Builders of small assembly cells need a six-axis collaborative robot arm, supplied with a screwdriving tool, to drive pan-head M2.5 x 6 screws (5 mm heads) on benches where people also work. The screws go in from above and from the sides, and a feeder presents them one at a time. The cell builder adds the cabinet, feeder and bench, and sells the cell under its own name, so the arm must drop on to existing benches and accept other tools later.

Some benches have four M6 holes on a 110 mm circle, others on a 104 mm circle. Both have two 6 mm pin holes on a 104 mm circle. Cells supply 48 V, 24 V and air at 5 to 6 bar.

The maker has turning, milling, grinding, sheet-metal, welding and painting in house. It buys castings, forgings, mouldings, pressings, extrusions, gears, motors and assembled electronics.

| Need | Target or limit |
|---|---|
| Volume | 1,000 a year |
| Cost to make, with tool | €5,000 |
| Payload at the flange, besides the tool | 3 kg |
| Reach, shoulder axis to flange axis, tool pointing down | at least 520 mm |
| Mass with tool | at most 15 kg |
| Speed of each axis | at least 150°/s |
| Repeatability | ±0.05 mm |
| Turn of the base | at least 300° each way |
| Sink at full reach when power fails at rest | at most 20 mm |
| Thrust on a screw as it seats | at least 30 N |
| Knock on the tool's tip | 150 N, no lasting bend |
| Usual power | 150 W at 48 V |
| Sealing of the arm | IP54 |
| Tool face | ISO 9409-1-50-4-M6 |
| Contact with a person | sensed, arm stops (ISO 10218-1) |
| Changing a joint on site | within 2 hours |

**Design reasoning**

**What the shoulder has to lift**

I start with the links. With the tool pointing down, reach is upper arm plus forearm plus one wrist offset: 273 + 232 + 88 = 593 mm. That leaves 73 mm over the target, so the arm need not work dead straight. With the wrist turned for the longest lever, the flange face stands 273 + 232 + √(88² + 86²) = 628 mm from the shoulder axis.

The load there asks 3 x 9.81 x 0.628 = 18.5 N m. I estimate 9.3 kg of arm and tool beyond the shoulder, centred about 350 mm out, which adds 32 N m. The shoulder therefore holds about 50 N m. At the first wrist joint the load asks 3 x 9.81 x 0.123 = 3.6 N m, and wrist and tool bring it to about 6.4 N m.

One joint size throughout would be simplest to make. But a large joint weighs some 1.2 kg more than a small one, and three of them in the wrist would add about 3 x 1.2 x 9.81 x 0.53 = 19 N m at the shoulder. That makes 69 N m, more than the 64 N m that the large joint is rated for. Six different sizes would need six sets of tools. I settle on two sizes, three joints of each, so each housing die serves 3,000 parts a year. This is the first choice that the cost target makes.

The links stand beside each other so that the elbow can fold. The shoulder carries the upper arm 115 mm out and the elbow brings the forearm 114 mm back, so the forearm runs within 1 mm of the base axis.

**A joint with a hole through it**

Backlash decides the gear. A planetary gearbox with 5 arcminutes of play would let the flange wander 0.0015 x 628 = 0.9 mm, against ±0.05 mm allowed. I use cup-type strain wave sets of 100:1, sizes 20 and 14, each with a crossed roller output bearing.

The large motor gives 0.8 N m, so 0.8 x 100 x 80% = 64 N m at the output against 50 N m needed. The small one gives 0.14 x 100 x 72% = 10 N m against 6.4 N m. The peaks are 80 and 28 N m. Speeds of 180 and 220°/s mean 3,000 and 3,670 rpm at the motors.

Strain wave gears run backwards, so each joint gets a brake. A spring-applied friction brake would hold without any drop, but six of them are bulky and dear. The 20 mm allowance lets me use a solenoid pin that falls between four teeth on the motor shaft. The motor can turn up to 90° before a tooth meets the pin, which is 0.9° at the joint. With shoulder, elbow and first wrist joint all at their worst, the flange sinks 0.0157 x (628 + 355 + 123) = 17 mm before the teeth catch.

A pin stops a spinning motor dead, so the toothed ring is held between two friction facings. In a large joint 100 N on two faces at 11.7 mm mean radius slips at 2 x 0.4 x 100 x 0.0117 = 0.9 N m. Holding the shoulder takes 50 / 100 = 0.5 N m. That leaves 0.4 N m to stop the fall, so the clutch slips 90 x 0.5 / 0.4 = 112° and the flange sinks another 0.0196 x 628 = 12 mm, to 29 mm. The clutches of elbow and first wrist joint slip a little too. More teeth would shorten both fall and slip, but at 3,000 rpm the gaps between eight would pass the pin in 1 ms, too fast for it to drop in. The cabinet must therefore store enough charge for the motors to let each tooth down on its fallen pin, which leaves the 17 mm. How much charge that takes, and how the stop line stays live meanwhile, have still to be worked out with the cell builder, who adds the cabinet.

Shaft, gear and brake are hollow. A 10 mm stainless tube turns with the output and carries supply, stop line and CAN past the spinning shaft. The leads twist in it: a full turn takes up 0.9 mm of length, and they have 2 mm of slack.

Each joint has one encoder on the motor and one on the output. Collisions are read from motor current. Six torque sensors would feel lighter touches, but the cost target rules them out.

**Skins, links and how they are made**

The motor case is turned from 6061. The gear's register, the bearing plate's seat and the stator's bore are cut in one pass, so gear and motor share an axis. The finished cartridge slides into a T-shaped housing and is screwed to an inner web by eight screws.

At 3,000 a year of each size the housings are A380 pressure die castings, and so are the caps. Cores need draft, so the housings' seats, pilot bores and rib tops are milled afterwards. The base and forearm come at 1,000 a year and are gravity die-cast in A356, for which the dies cost less. The forearm's bend needs a sand core.

The upper arm is straight and round, so I turn it from thick 6061 tube and need no die. Its middle is 62 mm outside with a 3 mm wall, and at 80 N m it sees 80,000 / 7,800 = 10 MPa. Its size serves stiffness.

Eight M4 on a 77 mm circle hold each large output. At about 4 kN each they carry 8 x 4,000 x 0.15 x 0.0385 = 185 N m by friction, against the 80 N m peak.

For sealing, each pilot has an O-ring, each cap has a 1.5 mm foam gasket squeezed to 1 mm, and a rubber band wipes each turning seam.

A 12 mm disc under the base takes the 104 mm bench pattern. The base's own holes are on 110 mm, so on the other benches the disc is left out.

**Pushing a screw with a measured force**

The arm could press the bit itself, but then it would have to follow the thread and judge 30 N through gear friction. Instead the screwdriver rides on a 12 mm rail, fed 30 mm by a 12 mm bore air cylinder. At 5 bar the cylinder gives 113 mm² x 0.5 = 56 N.

A spring between push rod and slide sets the thrust. Its rate is about 1.14 N/mm. Fitted 12 mm short it starts at 14 N, and with some 18 mm more taken up as a screw seats at the nozzle's mouth it gives 34 N. Its most is 48 N, still below the cylinder's force, so air pressure does not set the thrust. A nozzle holds the screw by vacuum and guides the bit. A pocket for the head alone would leave about 6 mm of screw standing out towards a hand. The pocket is therefore 9 mm deep and takes in the whole screw, 8.1 mm long with its head. The mouth round it is 8.4 mm across, with a rounded edge. Fed with no work in front, though, the turning bit runs 17 mm out of it. The feed must stay blocked until the mouth is on the work, and a sensor for that is not in the model yet.

The tool plates are milled from 6061 bar: a thousand of each does not earn a die, and the shop has the mills. Two gussets brace the 8 mm backplate against knocks.

**Hoses that cannot go inside**

Three 4 mm air tubes and the 6 mm driver cord make a bundle 11.4 mm across, and the cable tubes pass 8.8 mm. They therefore run outside in spiral wrap, strapped to the upper arm. A 1.2 m loop, most of it loose on the bench, joins the strap to a valve terminal. I estimate that a full turn of the base with the shoulder at its worst needs about 1 m.

**Building and mending it**

Each joint is assembled, run in and has its encoders set on the bench. The arm then grows from the base outwards, a whole joint at a time. The leads are plugged in and tied to the boards, the caps go on, then the tool, and last the valve terminal and the strap that holds the hoses.

The output screws are captive. With a cap off, a long hexagon key reaches them through notches in board, brake plate and web. The brake's knob is pulled by hand, and the joint is turned from screw to screw. Pulled under load, it would drop the arm on the fitter, and above a bench the upper arm cannot swing far enough to bring all eight of the shoulder's screws to the key. The arm must therefore be folded, unbolted and laid down before any knob is pulled.

**Against the brief**

- Volume: not shown. The dies are spread over 1,000 to 3,000 parts a year, but the shop's hours for 1,000 arms must be added up.
- Cost: not costed. Bought parts and labour must be summed against the €5,000 before release. Two joint sizes, pin brakes, current sensing and a turned upper arm serve it.
- Payload: met by calculation with the load centred on the flange's face, 64 N m against 50 and 10 against 6.4. The link masses are estimates.
- Reach: met, 593 mm, and about 560 mm with this tool's tip down at bench height.
- Mass: met, an estimated 13.4 kg.
- Speed: met, 180°/s at the slowest axes.
- Repeatability: to be tested.
- Base turn: the joint allows 360° each way, but the hose loop governs and is to be tested.
- Sink: missed by calculation, at least 29 mm, and still to be tested. The teeth allow up to 17 mm, and slip of the shoulder's clutch as it catches adds about 12 mm, which the cabinet's stored charge must prevent.
- Thrust: met by calculation, 34 N, if the spring's tolerance and the slide's drag take less than 4 N.
- Screws from the sides: not shown. Poses clear of the bench, within the last axis's limits, need working out.
- Knock: not fully shown. The highest stress in the tool's made parts is about 120 MPa, at the root of the nozzle's thread, with a lever of 39 mm to the tip. The 303 steel yields at about 240 MPa, but the nut's preload also loads that root, so its torque must be set and included.
- Usual power: to be tested.
- Sealing: to be tested.
- Tool face: met, four M6 and a 6 mm pin on a 50 mm circle round a 31.5 mm recess.
- Both benches: the circles match. The pins stand 22.5° from the nearest M6 holes, which the buyer must confirm.
- Contact: to be tested. Whether the current sensing is as reliable as ISO 10218-1 asks needs a safety analysis.
- Joint change: to be tested.

Some weak spots stay open. Gear friction hides light touches from the current sensing. The nozzle therefore has a blunt, fixed mouth that holds the whole screw inside, and speed near people must be capped by measured contact forces, which may slow the cycle; the cell builder has yet to say how far it may. With this tool fitted, the last axis is free only from −180° to +35°, and the folded forearm can strike the shoulder, so the controller must keep out of both. The hose loop needs clear bench round the base. The gear sets' mounting sizes must be agreed with the supplier before ordering.

The stored charge and the sensor for the nozzle's mouth are not yet in the model that follows. They hold up the arm's release, and so do the tests of sink at full reach, of contact with a trapped hand and of changing every joint.

design.py (build123d, millimetres) builds the pieces and their assembly, and ends with product, the parts list, where each made piece names the folder of its shop programs. Its other words: bodies: what moves as one, the first standing still; joins: how the copies of a body hold; joints: a tree, each at 0 in the pose drawn; after: joints that move first; holds_by: the pair that keeps a setting, or hand, or load; stops: copies that meet at the end of a range; couples: gears, screws, belts and cables; springs: their two ends; cables: drawn only; order: each copy with the way it comes from, and how far; show: about six seconds of the product at work; stands: false if it is held, hung or bolted down; mounted: what a wall, door or bench holds; carries: the load of its use; yearly: how many are made in a year; spec: the ratings, loads, sizes and flows of such a product; drives: what moves each axis; tools: tool points with their payload. Part 1 of 3:

FILE: design.py
"""Six-axis collaborative arm, 3 kg payload, with an electric screwdriver on an air slide."""
import functools
import math
from collections import defaultdict
from dataclasses import dataclass

from build123d import *


# ---------------------------------------------------------------- Sizes

# Links
SHOULDER_HEIGHT = 105
UPPER_ARM = 273
FOREARM = 232
ELBOW_OFFSET = 49  # from the elbow's output face to the forearm's axis
FLANGE_LENGTH = 33

BASE_TURN, SHOULDER_LEAN, ELBOW_ANGLE, WRIST_PITCH, WRIST_TIP, TOOL_TURN = -110, 4, 58.5, 37.5, 27, -16

# Fits, on the radius
SLIP, CLOSE, PRESS, SHRINK, BOND = 0.02, 0.01, 0.015, 0.04, 0.025
LEAD = 0.4  # lead-in chamfers

# Metric screws, class 10.9 or better, all set with medium thread locker: pitch, clearance hole, head and key of ISO 4762
PITCH = {2: 0.4, 2.5: 0.45, 3: 0.5, 4: 0.7, 5: 0.8, 6: 1}
CLEAR = {2: 2.4, 2.5: 2.9, 3: 3.4, 4: 4.5, 5: 5.5, 6: 6.6}
HEAD = {2: 3.8, 2.5: 4.5, 3: 5.5, 4: 7, 5: 8.5, 6: 10}
KEY = {2: 1.5, 2.5: 2, 3: 2.5, 4: 3, 5: 4, 6: 5}
LOW_KEY = {2.5: 1.5, 3: 2, 4: 2.5}
BUTTON = {2.5: (4.7, 1.4), 4: (7.6, 2.2)}  # ISO 7380 heads
SMALL_HEAD = {3: 4.5, 4: 5.5}  # socket screws with a small head
WASHER = {3: (3.2, 7, 0.5), 6: (6.4, 12, 1.6)}  # ISO 7089
LOCK_WASHER = (6.1, 11.8, 1.6)  # DIN 127 B, M6

# What all six joints share
JOURNAL_R, SEAT_R, SNOUT_R, SHAFT_BORE_R, SHAFT_FLAT = 7.5, 7, 6.5, 5.5, 6.6
BEARING_R, BEARING_MID, BEARING_WIDTH = 12, 8.95, 5  # 6802
STEADY_R, STEADY_MID, STEADY_WIDTH = 7.5, 6, 4  # 6700
TUBE_R, TUBE_WALL, TUBE_STOP, PASSAGE_R, BUSH_R, BUSH_SEAT = 5, 0.5, 0.5, 4.4, 5.7, 2
SEAL_R, SEAL_WIDTH = 10.5, 3
BEARING_PLATE, PLATE_NOSE, PLATE_STEP, WAVE_GAP = 2, 1, 0.3, 1
GEAR_SCREW, GEAR_ANGLE, GEAR_SEAT, SPLINE_HOLE, REGISTER, MOUTH_GAP = 3, 15, 4, 3.5, 4, 1
RACE_GAP, RACE_FLOOR, FLANGE_HUB = 1, 2.2, 2.5
RING_THICK, RING_WALL, RING_GROOVE, RING_DEPTH = 0.6, 1.4, 0.7, 0.4  # spiral retaining rings
LEAD_ANGLE, LEAD_HOLE, CASE_DOWEL_ANGLE = 105, 6, 225
GUARD_R, GUARD_WALL = 20.3, 1.1
HUB_R, HUB_FLAT, HUB_FLANGE, HUB_LENGTH, HUB_NECK_R = 9.5, 8.7, 1.2, 10.8, 8.5
CLUTCH_R, FACING, STAR_THICK, PRELOAD_THICK, CLUTCH_SPRING, SHIM_R, SHIM = 13.5, 0.5, 1.9, 1.21, 3.4, 12.5, 0.5
CLUTCH_STACK = (HUB_FLANGE, FACING, STAR_THICK, FACING, PRELOAD_THICK, CLUTCH_SPRING, SHIM)
CLUTCH_PLAY = 0.1
TEETH, TOOTH_R, TOOTH_WIDTH, TOOTH_ROOT = 4, 18.6, 4, 2
BRAKE_PLATE, BRAKE_PLATE_HOLE_R, NOTCH_ANGLES, NOTCH_WIDTH, PLATE_DOWELS = 3.04, 13, (-22, 97), 12, (135, 255)
PLATE_DOWEL_HOLE, PLATE_SLOT_WIDTH, PLATE_SLOT_PLAY = 2.03, 2.04, 0.6
SOLENOID_AT, SOLENOID_ANGLE, SOLENOID_R, SOLENOID_LENGTH, SOLENOID_THREAD = 18, 150, 7, 15, 8
PIN_R, PIN_STROKE, PLUNGER_R, STEM_R, KNOB_R, YOKE_WALL, YOKE_END = 2, 2.5, 3, 0.75, 2.5, 0.7, 1.2
CODE_R, CODE_WIDTH, READER_HEIGHT, READER_ANGLE, READER_SCREWS = 10, 3, 4.5, 210, [(16.5, -5), (16.5, 5)]
BOARD_PILLAR, BOARD_THICK, BOARD_HOLE_R, BOARD_NOTCH_R = 12, 1.6, 6, 3.8
TIE_AT, TIE_HALF, TIE_HOLE, LEAD_LIFT, SIGNAL_LEAD = 8.5, 3.5, 2.2, 1.2, 2
CAP_ANGLES, BOSS_ANGLES = (0, 120, 240), (60, 180, 300)
CAP_WALL, CAP_LIP, CAP_FLOOR, GASKET, GASKET_GAP = 2, 1.2, 2.5, 1.5, 1
CAP_PILLAR, CAP_WASHER = 16, 0.5
DOWEL_ANGLE, FLANGE_SCREWS, HUB_SCREWS = 281.25, 8, 12
WEB_ANGLES, KEY_WAY_ANGLE = (30, 90, 120, 165, 210, 270, 315, 345), -22.5  # the web screws stand clear of the ribs, the leads and the gear screws
ARM_BAND, ARM_SCREW_ANGLE, ARM_PIN_ANGLE, ARM_PIN_AT = 8, 33.75, 270, 3
BAND_SKIRT, BAND_LAP, BAND_WIPE, TRACK_STEP, TRACK_WIDTH = 0.8, 0.9, 0.2, 0.8, 1.4
CORE_DRAFT, CAST_STOCK = math.tan(math.radians(1.2)), 0.5


@dataclass(frozen=True)
class JointSize:
    """One size of joint. Z runs from the output to the cap, with 0 where the branch (+X) leaves."""
    name: str
    # the skin
    r: float
    belly: float
    top_r: float
    top: float
    edge: float
    dish: float
    seam: float
    slant: float
    branch: float
    blend: float
    out: float
    rim: float
    band: float
    lip_r: float
    lip: float
    pillar_circle: float
    # flanges and housing
    screw: float
    screw_length: float
    screw_circle: float
    dowel: float
    pilot_r: float
    pilot: float
    cord: float
    groove: float
    hub_screw: float
    hub_screw_length: float
    hub_circle: float
    arm_r: float
    arm_screw: float
    arm_screw_length: float
    front_bore: float
    rear_bore: float
    web: float
    web_circle: float
    web_screw_length: float
    board_r: float
    lead_r: float
    wire: float
    core_pins: tuple
    # the catalogue's cup-type strain wave set (CSG-14-2A, CSG-20-2A)
    gear_size: int
    gear_r: float
    gear_length: float
    gear_circle: float
    gear_screws: int
    spline: float
    spline_pilot_r: float
    spline_pilot: float
    boss_r: float
    boss: float
    boss_bore_r: float
    boss_circle: float
    boss_screws: int
    boss_screw: float
    # output bearing, clamp ring and motor
    gear_screw_kind: str
    gear_screw_length: float
    boss_screw_length: float
    race_r: float
    race: float
    raceway: float
    clamp_r: float
    clamp: float
    snout_seal_r: float
    snout_seal: float
    flange_r: float
    case_r: float
    case_flange: float
    stator_r: float
    stator: float
    stator_gap: float
    stack: float
    slots: int
    poles: int
    rotor_r: float
    rotor_bore: float

    def __post_init__(self):
        z = {"z_front": -self.out + self.rim + self.band, "z_race": -self.out + self.rim}
        z["z_lift"] = -self.out + self.screw_length + self.screw + 0.5  # the output screws' heads rise so far, clear of their threads
        z["z_cup"] = z["z_race"] + self.race
        z["z_clamp"] = z["z_cup"] + self.boss
        z["z_snout"] = z["z_clamp"] + self.clamp
        z["z_gear"] = z["z_cup"] + self.gear_length
        z["z_spline"] = z["z_gear"] - self.spline
        z["z_case"] = z["z_gear"] + BEARING_PLATE
        z["z_web"] = z["z_case"] + self.case_flange
        z["z_bearing"] = z["z_gear"] - PLATE_NOSE + SEAL_WIDTH + WAVE_GAP
        z["z_stator"] = z["z_bearing"] + BEARING_WIDTH + self.stator_gap
        z["z_stack"] = z["z_stator"] + (self.stator - self.stack) / 2
        z["z_wall"] = z["z_stator"] + self.stator + 1
        z["z_rear"] = z["z_wall"] + 1
        z["z_ring"] = z["z_rear"] + BEARING_WIDTH
        z["z_end"] = z["z_ring"] + RING_GROOVE + 1
        z["z_hub"] = z["z_end"] + 0.5
        z["z_guard"] = z["z_hub"] + 6.3
        z["z_plate"] = z["z_guard"] + 0.5
        z["z_deck"] = z["z_plate"] + BRAKE_PLATE
        z["z_board"] = z["z_deck"] + BOARD_PILLAR
        z["cup_r"] = round(self.gear_size * 1.27, 1)  # a gear's size is its pitch diameter in tenths of an inch
        z["mouth_r"] = self.screw_circle + HEAD[self.screw] / 2 + 0.25
        z["key_way_r"] = self.screw_circle - 0.6 * KEY[self.screw]  # the inner side of a hexagon key in an output screw
        self.__dict__.update(z)


LARGE = JointSize(
    "Large", r=45, belly=47, top_r=45.3, top=60, edge=5.5, dish=1.5, seam=42.5, slant=7, branch=50, blend=2.5,
    out=65, rim=5, band=8, lip_r=43.8, lip=3, pillar_circle=39,
    screw=4, screw_length=12, screw_circle=38.5, dowel=3, pilot_r=35, pilot=4.5, cord=1.5, groove=2,
    hub_screw=4, hub_screw_length=12, hub_circle=20, arm_r=40.5, arm_screw=3, arm_screw_length=10,
    front_bore=42, rear_bore=43.8, web=5, web_circle=34, web_screw_length=12, board_r=41.5, lead_r=33, wire=1.7,
    core_pins=((-54, 10), (-42, 14), (-31, 21), (-14, 22), (-3, 27), (14, 22), (31, 16), (42, 11), (54, 8)),
    gear_size=20, gear_r=35, gear_length=29, gear_circle=31, gear_screws=16, spline=7.5, spline_pilot_r=27, spline_pilot=3,
    boss_r=16, boss=3, boss_bore_r=8, boss_circle=12, boss_screws=8, boss_screw=5,
    gear_screw_kind="Screw", gear_screw_length=45, boss_screw_length=12, race_r=25.7, race=10, raceway=2.8, clamp_r=16.5, clamp=7, snout_seal_r=15, snout_seal=6,
    flange_r=38, case_r=30, case_flange=12, stator_r=27.5, stator=31, stator_gap=-1, stack=25, slots=18, poles=16, rotor_r=16.5, rotor_bore=11)
SMALL = JointSize(
    "Small", r=31.5, belly=32.6, top_r=31.2, top=49, edge=4.5, dish=0.8, seam=31, slant=8, branch=35, blend=2,
    out=53, rim=3, band=5, lip_r=30.5, lip=2, pillar_circle=24.5,
    screw=2.5, screw_length=8, screw_circle=27, dowel=2, pilot_r=24, pilot=3.5, cord=1, groove=1.3,
    hub_screw=3, hub_screw_length=8, hub_circle=14, arm_r=28, arm_screw=2.5, arm_screw_length=8,
    front_bore=29, rear_bore=30, web=4, web_circle=23, web_screw_length=10, board_r=27.7, lead_r=23, wire=1.4, core_pins=(),
    gear_size=14, gear_r=25, gear_length=23.5, gear_circle=22, gear_screws=8, spline=6, spline_pilot_r=19, spline_pilot=2,
    boss_r=11.5, boss=2.4, boss_bore_r=5.5, boss_circle=8.5, boss_screws=6, boss_screw=4,
    gear_screw_kind="Small-head screw", gear_screw_length=35, boss_screw_length=10, race_r=17.9, race=9, raceway=1.4, clamp_r=12.2, clamp=5.6, snout_seal_r=11, snout_seal=4,
    flange_r=27, case_r=20.5, case_flange=9.5, stator_r=19, stator=15, stator_gap=1, stack=9, slots=12, poles=10, rotor_r=12, rotor_bore=8.25)


@dataclass
class Way:
    """Where leads come up through a board, where they head, and how wide their gap is. A plug is x and y of its socket's mouth, and its heading."""
    at: tuple
    heading: float
    width: float
    plug: tuple
    signal_plug: tuple = None
    poles: float = 2  # from plus to minus, where they have a plug without the signals

    @property
    def frame(self):
        return Pos(*self.at) * Rot(Z=self.heading)


# Every socket is on its board's top
MOTOR_X, BLADE_PITCH = -0.6, 7.5
ENCODER_WAY = Way((-20.2, -11.7), READER_ANGLE - 180, 4.5, (-13.5, -8.7, 0))
BRAKE_OUTLET, BRAKE_PLUG = Rot(Z=SOLENOID_ANGLE) * Pos(SOLENOID_AT, 0) * Rot(Z=175) * Pos(SOLENOID_R, 0), (-14.2, -2, 180)
WAYS = {LARGE: {"motor": Way((MOTOR_X, 40), -90, 6.3, (MOTOR_X, 25, -90)), "tube": Way((0, 0), -90, 0, (-4.5, -27, -90), (8, -29.5, -90), BLADE_PITCH),
                "branch": Way((33, -12), 130, 6.9, (23, 14, 90), (17, -2, 180), BLADE_PITCH), "encoders": ENCODER_WAY},
        SMALL: {"motor": Way((MOTOR_X, 24), -90, 5.4, (MOTOR_X, 18, -90)), "tube": Way((0, 0), 10, 0, (11, 1.8, 0)),
                "branch": Way((21, -11.5), 190, 6.9, (3, -11.6, 180), (0.5, -21.5, 180)), "encoders": ENCODER_WAY}}
WRIST_WAY = Way((0, 0), -90, 0, (11, -20, 0))  # J3's fused outlet
TOOL_WAY, TOOL_OUTLET, LIGHT_SOCKETS, TOOL_SOCKETS_R = Way((0, 0), -90, 0, (0, -11.5, -90)), (17.6, 14), ((10, 14.2), (5.6, 21.5)), 12

# Base
BASE_R, DISC, BASE_CIRCLE, BASE_FOOT = 62, 12, 55, 7
BASE_HEIGHT = SHOULDER_HEIGHT - LARGE.out - DISC
PAD_WIDTH, PAD_REACH, PAD_HEIGHT = 34, 59.5, 25
POCKET_ANGLES, POCKET_WIDTH = (45, 90, 135, 225, 270, 315), 27
BENCH_CIRCLE, BASE_PIN, BASE_PIN_ANGLES = 52, 6, (67.5, 247.5)
SOCKET_HEIGHT, SOCKET_HOLE, SOCKET_SCREWS, TIE_MOUNT_X, TIE_MOUNT = 12, 15, 12.5, -22, 3.6
COVER, COVER_RECESS, COVER_PLAY = 1.21, 2, 0.6

# Arms
UPPER_R, UPPER_WALL, BELL = 31, 3, 24
UPPER_LENGTH = UPPER_ARM - 2 * (LARGE.branch + LARGE.rim)
FORE_R, FORE_WALL, FORE_BELL = 23, 4, 15
FORE_END = FOREARM - SMALL.branch - SMALL.rim
# Control sections of the elbow bend: x and z of the throat, x and z of the back, width
ELBOW_SKIN = ((45, 0, -45, 0, 90), (45, 14, -45, 24, 89), (42, 26, -24, 57, 69), (52, 26, 10, 72, 51), (74, 26, 62, 72, 46), (105, 26, 105, 72, 46))
ELBOW_ROOM = ((33, 0, -33, 0, 66), (34, 16, -37, 25, 74), (38, 30, -23, 54, 63), (52, 30, 10, 68, 43), (74, 30, 62, 68, 38), (105, 30, 105, 68, 38))
BEND_END = ELBOW_SKIN[-1][0]
STRAP_AT, STRAP_WIDTH = 122, 16
WRAP_R, WRAP_PITCH, AIR_TUBE, CORD = 6.8, 11, 4, 6
TERMINAL_AT, TERMINAL_ANGLE, TERMINAL_SIZE, TERMINAL_PITCH = (400, -100), 58, (56, 72, 16), 13
TERMINAL_SCREW_Y = 31  # two M4 hold the manifold's ends on the bench

# Last cap and tool flange (ISO 9409-1-50-4-M6)
TALL_TOP, LIGHT_HEIGHT, LIGHT_WALL, KEY_R, BEZEL_R, LED_R = 55, 3.5, 1.2, 17, 20, 25.5
ISO_CIRCLE, ISO_RECESS_R, ISO_RECESS, ISO_PIN, ISO_PIN_ANGLE = 25, 15.75, 6.5, 6, 45
FLANGE_ROOM, SIDE_LEVEL, SIDE_SEAT, BUTTON_ANGLES, TOOL_SOCKET_ANGLE = 19, 12.5, 30.3, (210, 330), 90
TOOL_BOARD_R, TOOL_BOARD_SCREWS, TOOL_BOARD_LIFT = 21.5, [(-18, 0), (18, 0)], 3

# Screwdriving tool: Z up the last axis from the flange's face, -Y away from the backplate
ADAPTER_HALF, ADAPTER_BACK, ADAPTER_THICK = 30, 31, 10
PLATE_HALF, PLATE_Y, PLATE_THICK, PLATE_TOP, PLATE_FOOT = 22, -33, 8, 36, -146
PLATE_FRONT = PLATE_Y - PLATE_THICK
ROW_X, ROW_Z = 17, [-3 - 15 * k for k in range(8)]
WINDOWS, WINDOW_D = (-24, -118), 18
GUSSET_THICK, GUSSET_DEPTH, GUSSET_FOOT, GUSSET_ROWS, GUSSET_SCREWS = 8, 25, -71, (1, 3), (-19.5, -12)
RAIL_TOP, RAIL_LENGTH, RAIL_SCREWS = -36, 70, (-46, -71, -96)  # MGN12
CARRIAGE_Z, CARRIAGE_LENGTH, CARRIAGE_HEIGHT, STROKE = -55, 34, 13, 30
STOP_PIN, STOP_X, STOP_GAP = 4, 9.5, 0.5  # two pins keep the carriage on its rail
CUSHION = STROKE + STOP_GAP
SLIDE_Y, SLIDE_THICK, SLIDE_HALF, SLIDE_TOP, SLIDE_FOOT = PLATE_FRONT - CARRIAGE_HEIGHT, 5, 21, -40, -92
DRIVER_Y, NOSE_R = -75, 10.5
CLAMP_Z, CLAMP_THICK, CLAMP_SCREW_X, CLAMP_EAR, CLAMP_GAP, SADDLE_SCREW_X = -76, 10, 16.5, 6, 0.5, 10
CYLINDER_AT, BRACKET_THICK, BRACKET_HALF, BRACKET_SCREWS = (33, -60), 6, 12, (5, 16)
NOSE_THREAD, NOSE_PITCH, NOSE_LENGTH, PISTON_ROD, ROD_THREAD, ROD_SHANK = 16, 1.5, 17, 6, 16, 22  # ISO 6432, 12 mm bore
NOSE_NUT, NOSE_NUT_THICK = 22, 6
LUG_THICK, LUG_SCREWS = 8, (9, 17)
LUG_Z = SLIDE_FOOT - LUG_THICK
FOOT_THICK, FOOT_SCREWS = 6, (-15, 0, 15)
ROD_R, ROD_TOP, ROD_LENGTH = 4.5, 14, 130
COLLAR_R, COLLAR_THICK, COLLAR_Z = 9.5, 7, -9
SPRING_WIRE, SPRING_R, SPRING_FREE, SPRING_COILS = 1.3, 6.6, 95, 13
SPRING_FITTED = COLLAR_Z - SLIDE_FOOT
NOZZLE_PORT, NOZZLE_PORT_SEAT, AIR_PORTS = -8.5, 5, (10, 76)

# ---------------------------------------------------------------- Features that many pieces use

UP = (Align.CENTER, Align.CENTER, Align.MIN)
DOWN = (Align.CENTER, Align.CENTER, Align.MAX)
FLIP = Rot(X=180)


def outline(corners, plane=Plane.XZ):
    """A sketch through corners (u, v), (u, v, chamfer) or (u, v, 0, fillet radius)."""
    with BuildSketch(plane) as sketch:
        with BuildLine():
            Polyline([c[:2] for c in corners], close=True)
        make_face()
        for corner in corners:
            if len(corner) > 2:
                vertex = sketch.vertices().sort_by_distance((*corner[:2], 0))[0]
                fillet(vertex, corner[3]) if len(corner) > 3 else chamfer(vertex, corner[2])
    return sketch.sketch


def ring(inner, outer, z0, z1):
    return outline([(inner, z0), (outer, z0), (outer, z1), (inner, z1)])


def polar(r, angle):
    return r * math.cos(math.radians(angle)), r * math.sin(math.radians(angle))


def spaced(count, first=0):
    return [first + 360 * k / count for k in range(count)]


def around(r, z, angles, below=False):
    """Places on a circle that look along +Z, or along -Z."""
    return [Pos(*polar(r, a), z) * (FLIP if below else Location()) for a in angles]


def radial(r, z, angles):
    """Places on a cylinder that look outward."""
    return [Rot(Z=a) * Pos(r, 0, z) * Rot(Y=90) for a in angles]


def taper(r0, r1, z0, z1, at=(0, 0)):
    return Solid.make_cone(r0, r1, z1 - z0, Plane((*at, z0)))


@dataclass
class Holes:
    """Like holes; each place looks out of the work. Kinds: drill, flat (a counterbore), tap, ream."""
    kind: str
    d: float
    depth: float
    places: list
    through: bool = True
    sink: float = 0
    fine: float = 0

    @property
    def pitch(self):
        return self.fine or PITCH[self.d]

    @property
    def drill_d(self):
        return round(self.d - self.pitch, 2) if self.kind == "tap" else round(self.d - 0.2, 1) if self.kind == "ream" else self.d

    @property
    def drill_depth(self):
        return self.depth + (3 * self.pitch if self.kind == "tap" else 1 if self.kind == "ream" else 0)

    def cutter(self):
        r, core = self.d / 2, self.drill_d / 2
        mouth = [(0, 1), (self.sink / 2, 1), (self.sink / 2, 0), (r, r - self.sink / 2)] if self.sink else [(0, 0), (r, 0)]
        if self.through or self.kind == "flat":
            floor = [(0, -self.depth)]
        else:
            floor = [(core, -self.depth), (core, -self.drill_depth), (0, -self.drill_depth - 0.6 * core)]
        wire = Wire.make_polygon([(u, 0, v) for u, v in (*mouth, (r, -self.depth), *floor)])
        return Solid.revolve(Face(wire), 360, Axis.Z)


def drill(sets):
    """Cuts these holes in the part that is being built."""
    for holes in sets.values():
        cutter = holes.cutter()
        add([cutter.moved(place) for place in holes.places], mode=Mode.SUBTRACT)


FLANGE_ANGLES = spaced(FLANGE_SCREWS, 180 / FLANGE_SCREWS)


def seat_bore(j):
    """The H7 bore that takes a flange's pilot, with its lead-in"""
    return outline([(0, 0), (j.pilot_r + 0.5, 0), (j.pilot_r, -0.5), (j.pilot_r, -j.pilot - 0.5), (0, -j.pilot - 0.5)])


def seat_holes(j, face, depth=None):
    """The screw circle and the dowel of a face that takes a flange"""
    return {
        "flange screws": Holes("tap", j.screw, depth or j.screw_length - j.rim + 1, [face * p for p in around(j.screw_circle, 0, FLANGE_ANGLES)], through=False),
        "dowel": Holes("ream", j.dowel, j.dowel + 2, [face * p for p in around(j.screw_circle, 0, [DOWEL_ANGLE])], through=False)}


def cut_seat(j, face):
    add(Solid.revolve(seat_bore(j).face(), 360, Axis.Z).moved(face), mode=Mode.SUBTRACT)


# ---------------------------------------------------------------- Housings and caps

def seam_plane(j, lift=0):
    return Plane(Pos(0, 0, j.seam) * Rot(Y=-j.slant)).offset(lift)


def branch_face(j):
    return Pos(j.branch, 0, 0) * Rot(Y=90) * Rot(Z=90)


def barrel_section(j, stock=0):
    """The barrel that housing and cap are both cut from."""
    foot = j.z_front - j.lip - stock
    with BuildSketch(Plane.YZ.rotated((0, 0, 90))) as sketch:
        with BuildLine():
            ThreePointArc((j.r, j.z_front), (j.belly, 0), (j.top_r, j.top))
            Polyline((j.top_r, j.top), (0, j.top), (0, foot), (j.r, foot), (j.r, j.z_front))
        make_face()
        fillet(sketch.vertices().sort_by_distance((j.top_r, j.top, 0))[0], j.edge)
    return sketch.sketch


@functools.cache
def housing_skin(j, stock=0):
    with BuildPart() as part:
        revolve(barrel_section(j, stock))
        with BuildSketch(Plane((0, 0, 0), x_dir=(0, 0, -1), z_dir=(1, 0, 0))):
            Circle(j.r)
        extrude(amount=j.branch + stock)
        fillet(part.edges().filter_by(GeomType.BSPLINE), j.blend)
        split(bisect_by=seam_plane(j), keep=Keep.BOTTOM)
    return part.part


@functools.cache
def housing_rooms(j):
    """The gear's room, the motor's room and the branch's, each with the draft of its core"""
    foot, web_top, high = j.z_front - j.lip - 1, j.z_web + j.web, j.seam + 8
    with BuildPart() as front:
        root, land = j.front_bore - CORE_DRAFT * (j.z_web - foot), j.z_web - 0.5
        revolve(outline([(0, foot), (j.front_bore, foot), (root, land, 0, 1), (j.case_r - 0.3, land), (j.case_r - 0.6, web_top), (0, web_top)]))
        add(taper(2 * j.wire + 0.2, 2 * j.wire, land, web_top, polar(j.case_r + 0.5, LEAD_ANGLE)))  # the notch that passes over the motor's leads
    with BuildPart() as rear:
        root = j.rear_bore - CORE_DRAFT * (j.seam - web_top)
        revolve(outline([(0, web_top), (root, web_top, 0, 1), (j.rear_bore + CORE_DRAFT * 8, high), (0, high)]))
        for angle in (*BOSS_ANGLES, *PLATE_DOWELS):  # ribs that carry the brake plate and its dowels
            with BuildSketch(Plane.XY.offset(web_top - 1).rotated((0, 0, angle))):
                with Locations((j.pillar_circle + 5, 0)):
                    SlotCenterToCenter(10, 7 if angle in BOSS_ANGLES else 5)
            extrude(amount=j.z_plate + CAST_STOCK - web_top + 1, taper=1, mode=Mode.SUBTRACT)
        hole = CLEAR[j.screw] / 2
        add([taper(hole - 0.05, hole + 0.15, land, web_top, polar(j.web_circle, a)) for a in WEB_ANGLES])
        key = KEY[j.screw]  # the notch by which a long key reaches the output screws
        add(taper(key + 0.2, key + 0.4, land - 1, web_top + 1, polar(j.key_way_r + key, KEY_WAY_ANGLE)))
    with BuildPart() as branch:
        revolve(outline([(0, 0), (0, j.pilot_r - 2), (j.branch + 1, j.pilot_r - 0.4), (j.branch + 1, 0)], Plane.XY), Axis.X)
        add(taper(root - 2, root - 1.9, foot, high), mode=Mode.SUBTRACT)
        split(bisect_by=Plane.YZ.offset(0.58 * j.rear_bore))  # it stops short of the ribs
        for angle, depth in j.core_pins:  # they lighten the thick flanks between the screws
            r = max(2.4, depth / 9)
            add([taper(r - 0.5, r, -depth, 1).moved(branch_face(j) * p) for p in around((j.pilot_r + j.r) / 2, 0, (angle, 180 - angle))])
    return front.part, rear.part, branch.part


def plate_dowels(j, z):
    return around(j.pillar_circle, z, PLATE_DOWELS)


def housing_holes(j):
    return {**seat_holes(j, branch_face(j), 4 * j.screw - 2),
            "pillars": Holes("tap", 2.5, 6.5, around(j.pillar_circle, j.z_plate, BOSS_ANGLES), through=False),
            "plate dowels": Holes("ream", 2, 3.5, plate_dowels(j, j.z_plate), through=False),
            "case dowel": Holes("ream", j.dowel + 0.03, j.web, around(j.web_circle, j.z_web, [CASE_DOWEL_ANGLE], True))}


def make_housing(j):
    foot = j.z_front - j.lip
    with BuildPart() as part:
        add(housing_skin(j))
        for room in housing_rooms(j):
            add(room, mode=Mode.SUBTRACT)
        # the lip under the band; the mouth that the output screws rise into; the land and the H7 pilot bore for the cartridge; the ribs' tops
        revolve(ring(j.lip_r, j.r + 1, foot - 1, j.z_front), mode=Mode.SUBTRACT)
        revolve(ring(0, j.mouth_r, foot - 1, j.z_lift), mode=Mode.SUBTRACT)
        revolve(ring(0, j.flange_r + 0.5, j.z_web - 1, j.z_web), mode=Mode.SUBTRACT)
        revolve(ring(0, j.case_r, j.z_web - 1, j.z_web + j.web + 1), mode=Mode.SUBTRACT)
        revolve(ring(0, j.board_r + 0.8, j.z_plate, j.z_plate + 1), mode=Mode.SUBTRACT)
        cut_seat(j, branch_face(j))
        drill(housing_holes(j))
    return part.part


LIGHT_LEADS = polar(LED_R - 1.5, 60), polar(KEY_R - 5, 60)


def cap_boss_level(j):
    return j.z_deck + CAP_PILLAR


@functools.cache
def cap_skin(j, tall=False):
    """The cap's outside with its lip, dish and screw wells."""
    top, low = TALL_TOP if tall else j.top, j.seam - 10
    with BuildPart() as lip:
        add(taper(j.rear_bore - 0.5, j.rear_bore - 0.05, low, low + 18))
        split(bisect_by=seam_plane(j, -1.5), keep=Keep.TOP)
        split(bisect_by=seam_plane(j, 1), keep=Keep.BOTTOM)
    with BuildPart() as part:
        if tall:
            crown = top + LIGHT_HEIGHT
            revolve(outline([(0, low), (j.belly - 0.3, low), (j.top_r, top), (BEZEL_R, top), (BEZEL_R - 0.2, crown), (KEY_R + 0.3, crown), (KEY_R + 0.1, top), (0, top)]))
            add([taper(2.6, 2.8, top - CAP_WALL, top, at) for at in LIGHT_LEADS], mode=Mode.SUBTRACT)  # holes that pass the JST SH plugs
        else:
            revolve(barrel_section(j))
            dish = j.pillar_circle - 2.5
            revolve(outline([(0, top - j.dish), (dish - 2.5, top - j.dish, 0, 2), (dish + 2.5, top + j.dish), (0, top + j.dish)]), mode=Mode.SUBTRACT)
        split(bisect_by=seam_plane(j, GASKET_GAP), keep=Keep.TOP)
        add(lip.part)
        boss = cap_boss_level(j)
        for angle in CAP_ANGLES:
            at = polar(j.pillar_circle, angle)
            add([taper(2.9, 3.2, boss + CAP_FLOOR, top + 1, at), taper(1.65, 1.8, boss, boss + CAP_FLOOR, at)], mode=Mode.SUBTRACT)
    return part.part


@functools.cache
def cap_room(j, tall=False):
    """The hollow under the cap, less three screw bosses"""
    roof, low, boss = (TALL_TOP if tall else j.top - j.dish) - CAP_WALL, j.seam - 10, cap_boss_level(j)
    r = j.rear_bore - CAP_LIP - 0.3
    with BuildPart() as part:
        revolve(outline([(0, low), (r, low), (r - CORE_DRAFT * (roof - low), roof, 0, 1.5), (0, roof)], Plane.YZ))
        for angle in CAP_ANGLES:
            with BuildSketch(Plane.XY.offset(boss).rotated((0, 0, angle))):
                with Locations((j.pillar_circle + 5, 0)):
                    SlotCenterToCenter(10, 9)
            extrude(amount=roof - boss + 1, taper=-3, mode=Mode.SUBTRACT)
    return part.part


def make_cap(j, tall=False):
    with BuildPart() as part:
        add(cap_skin(j, tall))
        add(cap_room(j, tall), mode=Mode.SUBTRACT)
    return part.part


def gasket_sketch(j):
    stretch = 1 / math.cos(math.radians(j.slant))
    with BuildSketch() as sketch:
        Ellipse((j.rear_bore + 1.8) * stretch, j.rear_bore + 1.8)
        Ellipse(j.rear_bore * stretch, j.rear_bore, mode=Mode.SUBTRACT)
    return sketch.sketch


def make_gasket(j):
    with BuildPart() as part:
        extrude(gasket_sketch(j), GASKET)
    return part.part


def band_section(j):
    """Bonded on the housing's lip, it hides the output screws. The bead on its thin skirt is stretched over a track on the flange's rim."""
    bore, skirt, bead, tip = j.lip_r + 0.05, j.r - BAND_SKIRT, j.r - TRACK_STEP - BAND_WIPE, j.band + BAND_LAP
    return outline([(bore, 0), (j.r, 0), (j.r, tip), (bead + 0.15, tip), (bead, tip - 0.2), (skirt, tip - 1), (skirt, j.lip + 0.6), (bore, j.lip)])


def make_band(j):
    with BuildPart() as part:
        revolve(band_section(j))
    return part.part


def arm_band_section(j):
    """1% under size, it is stretched into the groove over an arm's radial screws."""
    return ring(0.99 * j.lip_r, j.r - 0.2, 0, ARM_BAND)


def make_arm_band(j):
    with BuildPart() as part:
        revolve(arm_band_section(j))
    return part.part


def make_light_ring():
    inner, outer, roof = BEZEL_R + 0.1, SMALL.top_r, LIGHT_HEIGHT - LIGHT_WALL
    with BuildPart() as part:
        revolve(outline([(inner, 0), (inner + LIGHT_WALL, 0), (inner + LIGHT_WALL + 0.1, roof), (outer - LIGHT_WALL - 0.1, roof, 0, 0.8), (outer - LIGHT_WALL, 0),
                         (outer, 0), (outer - 0.15, LIGHT_HEIGHT, 0, 2), (inner + 0.1, LIGHT_HEIGHT)]))
    return part.part


# ---------------------------------------------------------------- Flanges

def pilot_corners(j):
    """The pilot with its O-ring groove, and the bright rim; Z = 0 is the face that bears, which takes flange sealant round its holes."""
    r, root, z = j.pilot_r - SLIP, j.pilot_r - 0.8 * j.cord, -j.pilot + 1.2
    return [(r, -j.pilot, LEAD), (r, z), (root, z), (root, z + j.groove), (r, z + j.groove), (r, 0), (j.r, 0, 0.3)]


def gear_head(j, d):
    return HEAD[d] if j.gear_screw_kind == "Screw" else SMALL_HEAD[d]


def race_recess(j):
    """The radius of the H7 recess in the inner race, which holds the boss screws' heads and centres the output flange."""
    return j.boss_circle + gear_head(j, j.boss_screw) / 2 + 0.25


def output_flange_section(j):
    top, hub, track = j.rim + FLANGE_HUB, race_recess(j) - SLIP, j.r - TRACK_STEP
    recess, floor = BUSH_R + 0.05, TUBE_STOP + BUSH_SEAT - j.pilot  # for the cable tube's bush
    return outline([(recess, -j.pilot, LEAD), *pilot_corners(j), (j.r, j.rim - TRACK_WIDTH), (track, j.rim - TRACK_WIDTH), (track, j.rim, 0.2),
                    (hub, j.rim), (hub, top, 0.3), (TUBE_R + BOND, top, LEAD), (TUBE_R + BOND, floor), (recess, floor)])


def output_flange_holes(j):
    well = j.hub_screw + 0.3
    return {"flange screws": Holes("drill", CLEAR[j.screw], j.rim, around(j.screw_circle, 0, FLANGE_ANGLES, True)),
            "dowel": Holes("ream", j.dowel + 0.03, j.rim, around(j.screw_circle, 0, [DOWEL_ANGLE], True)),
            "counterbores": Holes("flat", HEAD[j.hub_screw] + 0.5, well, around(j.hub_circle, -j.pilot, spaced(HUB_SCREWS), True)),
            "hub screws": Holes("drill", CLEAR[j.hub_screw], j.pilot + j.rim - well, around(j.hub_circle, well - j.pilot, spaced(HUB_SCREWS), True))}


def make_output_flange(j):
    with BuildPart() as part:
        revolve(output_flange_section(j))
        drill(output_flange_holes(j))
    return part.part


def arm_flange_section(j):
    bore, top = j.pilot_r - 3.5, j.rim + ARM_BAND
    return outline([(bore, -j.pilot, LEAD), *pilot_corners(j), (j.r, j.rim, 0.3), (j.arm_r - SLIP, j.rim), (j.arm_r - SLIP, top, LEAD), (bore, top, LEAD)])


def arm_flange_holes(j):
    top, seat = j.rim + ARM_BAND, j.rim - BUTTON[j.screw][1] - 0.1
    return {"counterbores": Holes("flat", 2 * j.screw, top - seat, around(j.screw_circle, top, FLANGE_ANGLES)),
            "dowel relief": Holes("flat", j.dowel + 1.5, top - seat, around(j.screw_circle, top, [DOWEL_ANGLE])),
            "flange screws": Holes("drill", CLEAR[j.screw], seat, around(j.screw_circle, seat, FLANGE_ANGLES)),
            "dowel": Holes("ream", j.dowel + 0.03, seat, around(j.screw_circle, seat, [DOWEL_ANGLE])),
            "arm screws": Holes("tap", j.arm_screw, j.arm_r - j.pilot_r + 4, radial(j.arm_r, j.rim + ARM_BAND / 2, spaced(FLANGE_SCREWS, ARM_SCREW_ANGLE))),
            "arm pin": Holes("ream", j.dowel, j.dowel + 2, radial(j.arm_r, j.rim + ARM_PIN_AT, [ARM_PIN_ANGLE]), through=False)}


def make_arm_flange(j):
    with BuildPart() as part:
        revolve(arm_flange_section(j))
        drill(arm_flange_holes(j))
    return part.part


# ---------------------------------------------------------------- The cartridge's made pieces

def gear_screw_places(j, z):
    return around(j.gear_circle, z, spaced(j.gear_screws, GEAR_ANGLE), True)


def boss_screw_places(j, z):
    return around(j.boss_circle, z, spaced(j.boss_screws), True)


def clamp_ring_section(j):
    """The nut ring inside the flexspline's cup, which also holds the snout seal. Its foot is rounded where the diaphragm flexes."""
    bore, top = j.boss_bore_r + SLIP, j.z_snout + j.snout_seal
    return outline([(bore, j.z_clamp, 0.3), (j.clamp_r, j.z_clamp, 0, 0.8), (j.clamp_r, top, 0.2), (j.snout_seal_r, top, LEAD), (j.snout_seal_r, j.z_snout), (bore, j.z_snout)])


def clamp_ring_holes(j):
    return {"boss screws": Holes("tap", j.boss_screw, j.clamp, boss_screw_places(j, j.z_clamp))}


def make_clamp_ring(j):
    with BuildPart() as part:
        revolve(clamp_ring_section(j))
        drill(clamp_ring_holes(j))
    return part.part


def bearing_plate_section(j):
    """Its rim, turned with the bearing's seat, is a light press fit in the motor case, behind the circular spline."""
    nose, back, hub, rim = j.z_gear - PLATE_NOSE, j.stator_r - 0.5, BEARING_R + 2.5, j.gear_r - PLATE_STEP + PRESS
    floor, end = j.z_bearing - WAVE_GAP, j.z_bearing + BEARING_WIDTH
    return outline([(SEAL_R, nose, 0.3), (SEAL_R + 2, nose, 0.3), (SEAL_R + 2, j.z_gear), (rim, j.z_gear, 0.1), (rim, j.z_case, 0.3), (back, j.z_case),
                    (back, j.z_case + 2, LEAD), (hub, j.z_case + 2), (hub, end, LEAD), (BEARING_R, end, LEAD), (BEARING_R, floor), (SEAL_R, floor)])


def bearing_plate_holes(j):
    return {"gear screws": Holes("drill", CLEAR[GEAR_SCREW], BEARING_PLATE, gear_screw_places(j, j.z_gear))}


def make_bearing_plate(j):
    with BuildPart() as part:
        revolve(bearing_plate_section(j))
        drill(bearing_plate_holes(j))
    return part.part


def motor_case_section(j):
    """The H6 register for the circular spline's h6 rim, the bearing plate's seat and the stator's bore are cut in one pass.

    The rear bearing is fixed between a shoulder and a ring. The guard keeps the leads off the brake's teeth. The pilot grows when the stator is in."""
    pilot, body, land, stop = j.case_r - SLIP - SHRINK / 2, j.case_r - 0.2, j.z_web + j.web, j.z_stack + j.stack
    register, mouth, plate, ledge = j.gear_r + CLOSE, j.z_gear - REGISTER, j.gear_r - PLATE_STEP, j.z_gear + 0.1
    end = [(body, j.z_end, 1), (GUARD_R, j.z_end)] if body > GUARD_R + 1 else []
    guard = [(GUARD_R, j.z_guard, LEAD), (GUARD_R - GUARD_WALL, j.z_guard, 0.2), (GUARD_R - GUARD_WALL, j.z_end)]
    root, lip = BEARING_R + RING_DEPTH, j.z_ring + RING_GROOVE
    seat = [(BEARING_R, j.z_end, 0.3), (BEARING_R, lip), (root, lip), (root, j.z_ring), (BEARING_R, j.z_ring), (BEARING_R, j.z_rear), (BEARING_R - 1, j.z_rear), (BEARING_R - 1, j.z_wall)]
    return outline([(j.stator_r, j.z_case, LEAD), (plate, j.z_case), (plate, ledge), (register, ledge - 0.2), (register, mouth, 0.3),
                    (j.flange_r, mouth, 0.3), (j.flange_r, j.z_web, 0.3), (pilot, j.z_web), (pilot, land),
                    (body, land + 1), *end, *guard, *seat, (j.stator_r - 0.7, j.z_wall), (j.stator_r - 0.7, stop), (j.stator_r, stop)])


def motor_lead_level(j):
    return j.z_stator + j.stator - 2


def motor_case_holes(j):
    gear_thread, web_thread = j.z_race + GEAR_SEAT + j.gear_screw_length - j.z_case, j.web_screw_length - j.web
    return {"gear screws": Holes("tap", GEAR_SCREW, gear_thread + 0.8, gear_screw_places(j, j.z_case), through=False),
            "web screws": Holes("tap", j.screw, web_thread + 2 * PITCH[j.screw], around(j.web_circle, j.z_web, WEB_ANGLES), through=False),
            "dowel": Holes("ream", j.dowel, j.dowel + 2, around(j.web_circle, j.z_web, [CASE_DOWEL_ANGLE]), through=False),
            "motor lead": Holes("drill", LEAD_HOLE, j.case_r - j.stator_r + 1.5, radial(j.case_r, motor_lead_level(j) + 1, [LEAD_ANGLE]), through=False),
            "pin gap": Holes("flat", SOLENOID_THREAD + 1, j.z_guard - j.z_hub, around(SOLENOID_AT, j.z_guard, [SOLENOID_ANGLE]))}


def make_motor_case(j):
    with BuildPart() as part:
        revolve(motor_case_section(j))
        with Locations(Rot(Z=KEY_WAY_ANGLE) * Pos(j.key_way_r + 2, 0, j.z_web)):  # the flat that the key passes on its way to the output screws
            Box(4, j.flange_r, j.z_web - j.z_spline, align=DOWN, mode=Mode.SUBTRACT)
        drill(motor_case_holes(j))
    return part.part


GROUND_SEAT, GROUND_JOURNAL = SEAT_R + PRESS, JOURNAL_R + 0.003  # the journals are k5
JOURNAL_SHORT = 0.2  # the rear journal ends inside its bearing, so the hub meets the inner ring


def shaft_ends(j):
    """The snout that runs in the clamp ring's seal, the wave generator's face and shoulder, and the tail."""
    return j.z_snout + 0.7, j.z_spline - 2, j.z_gear - MOUTH_GAP - 1.5, j.z_hub + HUB_LENGTH + CODE_WIDTH - STEADY_WIDTH - 0.5

def motor_shaft_section(j, stock=0):
    tip, nose, cam, tail = shaft_ends(j)
    snout, seat, journal, shoulder, rotor = SNOUT_R + stock, GROUND_SEAT + stock, GROUND_JOURNAL + stock, JOURNAL_R + 1.3, j.rotor_bore - BOND
    first, last, collar = j.z_bearing + BEARING_WIDTH, j.z_ring - JOURNAL_SHORT, j.rotor_bore + 1.2
    step = [(rotor, j.z_wall - 1, LEAD), (shoulder, j.z_wall - 1, 0, 0.6), (shoulder, j.z_rear)] if rotor > shoulder else [(rotor, j.z_rear, 0.2)]
    return outline([(SHAFT_BORE_R, tip), (snout, tip, 0.5), (snout, nose), (seat, nose, 0.3), (seat, cam), (journal, cam, 0.2), (journal, first), (shoulder, first), (shoulder, first + 1),
                    (collar, first + 1), (collar, j.z_stack), (rotor, j.z_stack), *step, (journal, j.z_rear), (journal, last, 0.2), (seat, last), (seat, tail, 0.3), (SHAFT_BORE_R, tail)])


def make_motor_shaft(j):
    _, nose, cam, _ = shaft_ends(j)
    with BuildPart() as part:
        revolve(motor_shaft_section(j))
        with Locations((SHAFT_FLAT + 2, 0, nose)):  # the flat that drives the wave generator
            Box(4, 12, cam - nose, align=UP, mode=Mode.SUBTRACT)
    return part.part


def cable_tube_length(j):
    return j.z_deck + 2 * READER_HEIGHT - 0.4 + BUSH_SEAT + j.out + j.pilot - TUBE_STOP


def cable_tube_section(j):
    bore, length = TUBE_R - TUBE_WALL, cable_tube_length(j)
    return outline([(bore, 0), (TUBE_R, 0, 0.3), (TUBE_R, length, 0.3), (bore, length)])


def make_cable_tube(j):
    with BuildPart() as part:
        revolve(cable_tube_section(j))
    return part.part


HUB_FLAT_FOOT = HUB_FLANGE + STAR_THICK  # the preload ring follows until both facings are worn away


def brake_hub_section():
    """Z = 0 is under its flange. The neck clamps the motor's rear bearing; the head holds the code ring and the cable tube's bearing."""
    foot, top, groove, root = SMALL.z_ring - SMALL.z_hub, HUB_LENGTH + CODE_WIDTH, sum(CLUTCH_STACK), HUB_R - RING_DEPTH
    return outline([(SEAT_R, foot, 0.3), (HUB_NECK_R, foot, 0.2), (HUB_NECK_R, 0), (CLUTCH_R, 0, 0.2), (CLUTCH_R, HUB_FLANGE), (HUB_R, HUB_FLANGE),
                    (HUB_R, groove), (root, groove), (root, groove + RING_GROOVE), (HUB_R, groove + RING_GROOVE), (HUB_R, HUB_LENGTH, 0.3), (HUB_NECK_R, HUB_LENGTH),
                    (HUB_NECK_R, top, 0.3), (STEADY_R, top, 0.3), (STEADY_R, top - STEADY_WIDTH), (SEAT_R, top - STEADY_WIDTH)])


def make_brake_hub():
    with BuildPart() as part:
        revolve(brake_hub_section())
        with BuildSketch(level(HUB_FLAT_FOOT)):  # the flats that drive the preload ring
            with PolarLocations(HUB_FLAT + 2, 2):
                Rectangle(4, 12)
        extrude(amount=HUB_LENGTH, mode=Mode.SUBTRACT)
    return part.part


def preload_ring_sketch():
    with BuildSketch() as bore:
        Circle(HUB_R + CLUTCH_PLAY)
        Rectangle(2 * (HUB_FLAT + CLUTCH_PLAY), 2 * CLUTCH_R, mode=Mode.INTERSECT)
    with BuildSketch() as sketch:
        Circle(CLUTCH_R)
        add(bore.sketch, mode=Mode.SUBTRACT)
    return sketch.sketch


def make_preload_ring():
    with BuildPart() as part:
        extrude(preload_ring_sketch(), PRELOAD_THICK)
    return part.part


def toothed_ring_sketch():
    with BuildSketch() as sketch:
        Circle(CLUTCH_R)
        with PolarLocations(TOOTH_R - 5, TEETH, 15):
            RectangleRounded(10, TOOTH_WIDTH, 0.3)
        fillet([v for v in sketch.vertices() if abs(math.hypot(v.X, v.Y) - CLUTCH_R) < 0.01 and abs(v.Y) > 0.01], TOOTH_ROOT)
        Circle(HUB_R + CLUTCH_PLAY, mode=Mode.SUBTRACT)
    return sketch.sketch


def make_toothed_ring():
    with BuildPart() as part:
        extrude(toothed_ring_sketch(), STAR_THICK)
    return part.part


def brake_plate_sketch(j):
    with BuildSketch() as sketch:
        Circle(j.board_r + 0.3)
        Circle(BRAKE_PLATE_HOLE_R, mode=Mode.SUBTRACT)  # it lifts off over the code rings
        with Locations([Rot(Z=a) * Pos(j.case_r + 10, 0) for a in NOTCH_ANGLES]):  # for the bus and the motor's leads
            RectangleRounded(20, NOTCH_WIDTH, 2, mode=Mode.SUBTRACT)
        with Locations([polar(j.pillar_circle, a) for a in BOSS_ANGLES]):
            Circle(CLEAR[2.5] / 2, mode=Mode.SUBTRACT)
    return sketch.sketch


def reader_screws(z):
    return [Rot(Z=READER_ANGLE) * Pos(*p, z) for p in READER_SCREWS]


def brake_plate_slot(j):
    """The second dowel stands in a slot, whose length (X) points at the first."""
    return plate_dowels(j, BRAKE_PLATE)[1] * Rot(Z=sum(PLATE_DOWELS) / 2 + 90)


def brake_plate_holes(j):
    return {"dowel": Holes("ream", PLATE_DOWEL_HOLE, BRAKE_PLATE, plate_dowels(j, BRAKE_PLATE)[:1]),
            "cap pillars": Holes("tap", 3, BRAKE_PLATE, around(j.pillar_circle, BRAKE_PLATE, CAP_ANGLES)),
            "reader screws": Holes("tap", 2, BRAKE_PLATE, reader_screws(BRAKE_PLATE)),
            "solenoid": Holes("tap", SOLENOID_THREAD, BRAKE_PLATE, around(SOLENOID_AT, BRAKE_PLATE, [SOLENOID_ANGLE]), fine=0.5)}


def make_brake_plate(j):
    with BuildPart() as part:
        extrude(brake_plate_sketch(j), BRAKE_PLATE)
        drill(brake_plate_holes(j))
        with BuildSketch(Plane(brake_plate_slot(j))):
            SlotCenterToCenter(PLATE_SLOT_PLAY, PLATE_SLOT_WIDTH)
        extrude(amount=-BRAKE_PLATE, mode=Mode.SUBTRACT)
    return part.part


def tie_holes(*ways):
    return [w.frame * Pos(TIE_AT, s * TIE_HALF) for w in ways for s in (-1, 1)]


def drive_board_sketch(j):
    with BuildSketch() as sketch:
        Circle(j.board_r)
        Circle(BOARD_HOLE_R, mode=Mode.SUBTRACT)
        with PolarLocations(j.pillar_circle + 5, len(CAP_ANGLES)):
            SlotCenterToCenter(10, 2 * BOARD_NOTCH_R, mode=Mode.SUBTRACT)
        for gap in (w for w in WAYS[j].values() if w.width):
            with Locations(gap.frame * Pos(gap.width / 3 - 5, 0)):
                SlotCenterToCenter(10, gap.width, mode=Mode.SUBTRACT)
        with Locations(polar(SOLENOID_AT, SOLENOID_ANGLE)):  # the brake's solenoid stands through it
            Circle(SOLENOID_R + 0.5, mode=Mode.SUBTRACT)
        if j is SMALL:  # no thin tongue is left between the solenoid, the rim and the next pillar
            with Locations(polar(j.board_r, SOLENOID_ANGLE - 8)):
                Circle(9.5, mode=Mode.SUBTRACT)
        with Locations(tie_holes(WAYS[j]["tube"], WAYS[j]["branch"])):
            Circle(TIE_HOLE / 2, mode=Mode.SUBTRACT)
    return sketch.sketch


def make_drive_board(j):
    with BuildPart() as part:
        extrude(drive_board_sketch(j), BOARD_THICK)
        drill({"screws": Holes("drill", 2.7, BOARD_THICK, around(j.pillar_circle, BOARD_THICK, BOSS_ANGLES))})
    return part.part


def tool_board_sketch():
    with BuildSketch() as sketch:
        Circle(TOOL_BOARD_R)
        with Locations(tie_holes(TOOL_WAY)):
            Circle(TIE_HOLE / 2, mode=Mode.SUBTRACT)
    return sketch.sketch


def make_tool_board():
    with BuildPart() as part:
        extrude(tool_board_sketch(), BOARD_THICK)
        drill({"screws": Holes("drill", 2.7, BOARD_THICK, [Pos(*p, BOARD_THICK) for p in TOOL_BOARD_SCREWS])})
    return part.part


# ---------------------------------------------------------------- Base, arms and tool flange

def mounting_disc_section():
    return outline([(20, 0, 0.5), (BASE_R, 0, 0.5), (BASE_R, DISC, 0.5), (20, DISC, 0.5)])


def mounting_disc_holes():
    return {"base screws": Holes("tap", 6, DISC, around(BASE_CIRCLE, DISC, spaced(4, 45))),
            "pins": Holes("ream", BASE_PIN, DISC, around(BENCH_CIRCLE, DISC, BASE_PIN_ANGLES)),  # the base's pins above, the bench's below
            "counterbores": Holes("flat", 11, 6.5, around(BENCH_CIRCLE, DISC, spaced(4))),  # for the bench's screws
            "bench screws": Holes("drill", CLEAR[6], DISC - 6.5, around(BENCH_CIRCLE, DISC - 6.5, spaced(4)))}


def make_mounting_disc():
    with BuildPart() as part:
        revolve(mounting_disc_section())
        drill(mounting_disc_holes())
    return part.part


SOCKET_FACE = Pos(1.5 - PAD_REACH, 0, SOCKET_HEIGHT) * Rot(Y=-90)


@functools.cache
def base_skin(stock=0):
    """A flared foot with six pockets, a label pad at +X and the connector's pad at -X."""
    neck, top = LARGE.r, BASE_HEIGHT + stock
    with BuildPart() as part:
        revolve(outline([(0, -stock), (BASE_R, -stock), (BASE_R - 0.3, BASE_FOOT + 1, 0, 9), (neck + 1, BASE_HEIGHT - 3, 0, 4), (neck, top), (0, top)]))
        with BuildSketch(Plane.XY.offset(BASE_FOOT)):
            with Locations([Rot(Z=a) * Pos(neck + 11.5, 0) for a in POCKET_ANGLES]):
                Trapezoid(POCKET_WIDTH + 14, 20, 71, rotation=90)
            fillet(vertices(), 3)
        extrude(amount=BASE_HEIGHT, taper=-2, mode=Mode.SUBTRACT)
        with BuildSketch(level(PAD_HEIGHT)):
            Rectangle(2 * PAD_REACH + 1, PAD_WIDTH - 1)
        extrude(amount=-PAD_HEIGHT - stock, taper=-2)
        for side in (-1, 1):
            split(bisect_by=Plane((side * PAD_REACH, 0, 0), z_dir=(side, 0, 0.035)), keep=Keep.BOTTOM)
    return part.part


def base_cover_sketch(play=0, z=0):
    with BuildSketch(level(z)) as sketch:
        Circle(45 + play)
        RectangleRounded(2 * PAD_REACH - 7 + 2 * play, PAD_WIDTH - 9 + 2 * play, 5 + play)
    return sketch.sketch


def make_base_cover():
    """It shuts the base against dust and splashes"""
    with BuildPart() as part:
        extrude(base_cover_sketch(), COVER)
    return part.part


@functools.cache
def base_room():
    """The hollow under the base, which runs out into both pads"""
    bore = LARGE.pilot_r - 1.5
    with BuildPart() as part:
        revolve(outline([(0, -3), (41.5, -3), (41, 9, 0, 3), (bore, 16, 0, 3), (bore - 0.5, BASE_HEIGHT + 3), (0, BASE_HEIGHT + 3)], Plane.YZ))
        with BuildSketch(Plane.XY.offset(-3)):
            RectangleRounded(2 * PAD_REACH - 12, PAD_WIDTH - 15, 3)
        extrude(amount=PAD_HEIGHT - 1.5, taper=2)
        extrude(base_cover_sketch(COVER_PLAY + 0.2, -3), COVER_RECESS + 3, taper=2)
    return part.part


def base_holes():
    return {**seat_holes(LARGE, Pos(0, 0, BASE_HEIGHT)),
            "base screws": Holes("drill", CLEAR[6], BASE_FOOT, around(BASE_CIRCLE, 0, spaced(4, 45), True)),
            "pins": Holes("ream", BASE_PIN + 0.03, BASE_PIN + 0.5, around(BENCH_CIRCLE, 0, BASE_PIN_ANGLES, True), through=False),
            "spot faces": Holes("flat", 12.5, 0.5, around(BASE_CIRCLE, BASE_FOOT, spaced(4, 45))),
            "socket": Holes("drill", SOCKET_HOLE, 8, [SOCKET_FACE]),
            "socket screws": Holes("tap", 3, 7, [SOCKET_FACE * Pos(0, s * SOCKET_SCREWS) for s in (-1, 1)], through=False)}


def make_base():
    with BuildPart() as part:
        add(base_skin())
        add(base_room(), mode=Mode.SUBTRACT)
        cut_seat(LARGE, Pos(0, 0, BASE_HEIGHT))
        with Locations(SOCKET_FACE):
            Box(60, 60, 10, align=UP, mode=Mode.SUBTRACT)
        drill(base_holes())
    return part.part


def upper_arm_section():
    j, bore = LARGE, UPPER_R - UPPER_WALL
    end = [(bore, ARM_BAND + BELL - 3), (j.arm_r, ARM_BAND + 4.5), (j.arm_r, 0, LEAD), (j.lip_r, 0), (j.lip_r, ARM_BAND), (j.r, ARM_BAND, 0.3),
           (j.r, ARM_BAND + 5.5, 0, 11), (UPPER_R, ARM_BAND + BELL - 2, 0, 9)]
    return outline(end + [(r, UPPER_LENGTH - z, *edge) for r, z, *edge in reversed(end)])


def arm_screw_holes(j, end):
    """Countersunk screws under the band at an arm's end"""
    places = [end * p for p in radial(j.lip_r - 0.2, ARM_BAND / 2, spaced(FLANGE_SCREWS, ARM_SCREW_ANGLE))]
    return Holes("drill", j.arm_screw + 0.1, j.lip_r - j.arm_r + 0.5, places, sink=round(2.24 * j.arm_screw, 1))


def arm_slot(j, end):
    """The round end of the slot that clocks an arm on its flange's pin; the slot opens along +X"""
    return end * radial(j.lip_r, ARM_PIN_AT + 0.5, [ARM_PIN_ANGLE])[0]


def cut_arm_slot(j, end):
    with BuildSketch(Plane(arm_slot(j, end))) as sketch:
        with Locations((ARM_BAND / 2, 0)):
            SlotCenterToCenter(ARM_BAND, j.dowel + 2 * SLIP)
    extrude(sketch.sketch, j.arm_r - j.lip_r - 0.5, mode=Mode.SUBTRACT)


UPPER_ENDS = {"shoulder": Location(), "elbow": Pos(0, 0, UPPER_LENGTH) * Rot(Y=180)}


def upper_arm_holes():
    return {name: arm_screw_holes(LARGE, end) for name, end in UPPER_ENDS.items()}


def make_upper_arm():
    with BuildPart() as part:
        revolve(upper_arm_section())
        drill(upper_arm_holes())
        for end in UPPER_ENDS.values():
            cut_arm_slot(LARGE, end)
    return part.part


def elbow_bend(rows):
    """A smooth bend of elliptic sections, from a circle on Z = 0 to a circle across X."""
    quarters = [Face.make_bezier_surface(
        [[(r[k], 0, r[k + 1]), (r[k], side * r[4] / 2, r[k + 1]), ((r[0] + r[2]) / 2, side * r[4] / 2, (r[1] + r[3]) / 2)] for r in rows],
        [[1, math.sqrt(0.5), 1]] * len(rows)) for side in (1, -1) for k in (0, 2)]
    edges = Shell(quarters).edges()
    ends = [Face(Wire(edges.group_by(Axis.Z)[0])), Face(Wire(edges.group_by(Axis.X)[-1]))]
    return Solid(Shell(quarters + ends))


FORE_AXIS = Pos(0, 0, ELBOW_OFFSET) * Rot(Y=90)
WRIST_END = FORE_AXIS * Pos(0, 0, FORE_END) * FLIP * Rot(Z=90)


def along_forearm(corners):
    return Solid.revolve(outline(corners).face(), 360, Axis.Z).moved(FORE_AXIS)


@functools.cache
def forearm_skin():
    bell = FORE_END - ARM_BAND
    with BuildPart() as part:
        add(elbow_bend(ELBOW_SKIN))
        add(along_forearm([(0, BEND_END), (FORE_R, BEND_END), (FORE_R, bell - FORE_BELL, 0, 12), (SMALL.r, bell - 4, 0, 7), (SMALL.r, FORE_END), (0, FORE_END)]))
    return part.part


@functools.cache
def forearm_room(past=1):
    bell, bore, mouth = FORE_END - ARM_BAND, FORE_R - FORE_WALL, SMALL.arm_r - 1.5
    with BuildPart() as part:
        add(elbow_bend(ELBOW_ROOM))
        add(along_forearm([(0, BEND_END), (bore, BEND_END), (bore, bell - FORE_BELL + 1, 0, 12), (mouth, bell - 3, 0, 4), (mouth, FORE_END + past), (0, FORE_END + past)]))
    return part.part


def forearm_holes():
    return {**seat_holes(LARGE, FLIP), "wrist": arm_screw_holes(SMALL, WRIST_END)}


def make_forearm():
    j, bell = SMALL, FORE_END - ARM_BAND
    with BuildPart() as part:
        add(forearm_skin())
        add(forearm_room(), mode=Mode.SUBTRACT)
        add(along_forearm([(j.lip_r, bell), (j.r + 1, bell), (j.r + 1, FORE_END), (j.lip_r, FORE_END)]), mode=Mode.SUBTRACT)
        add(along_forearm([(0, bell - 0.5), (j.arm_r, bell - 0.5), (j.arm_r, FORE_END - 0.5), (j.arm_r + 0.5, FORE_END), (0, FORE_END)]), mode=Mode.SUBTRACT)
        cut_seat(LARGE, FLIP)
        cut_arm_slot(j, WRIST_END)
        drill(forearm_holes())
    return part.part
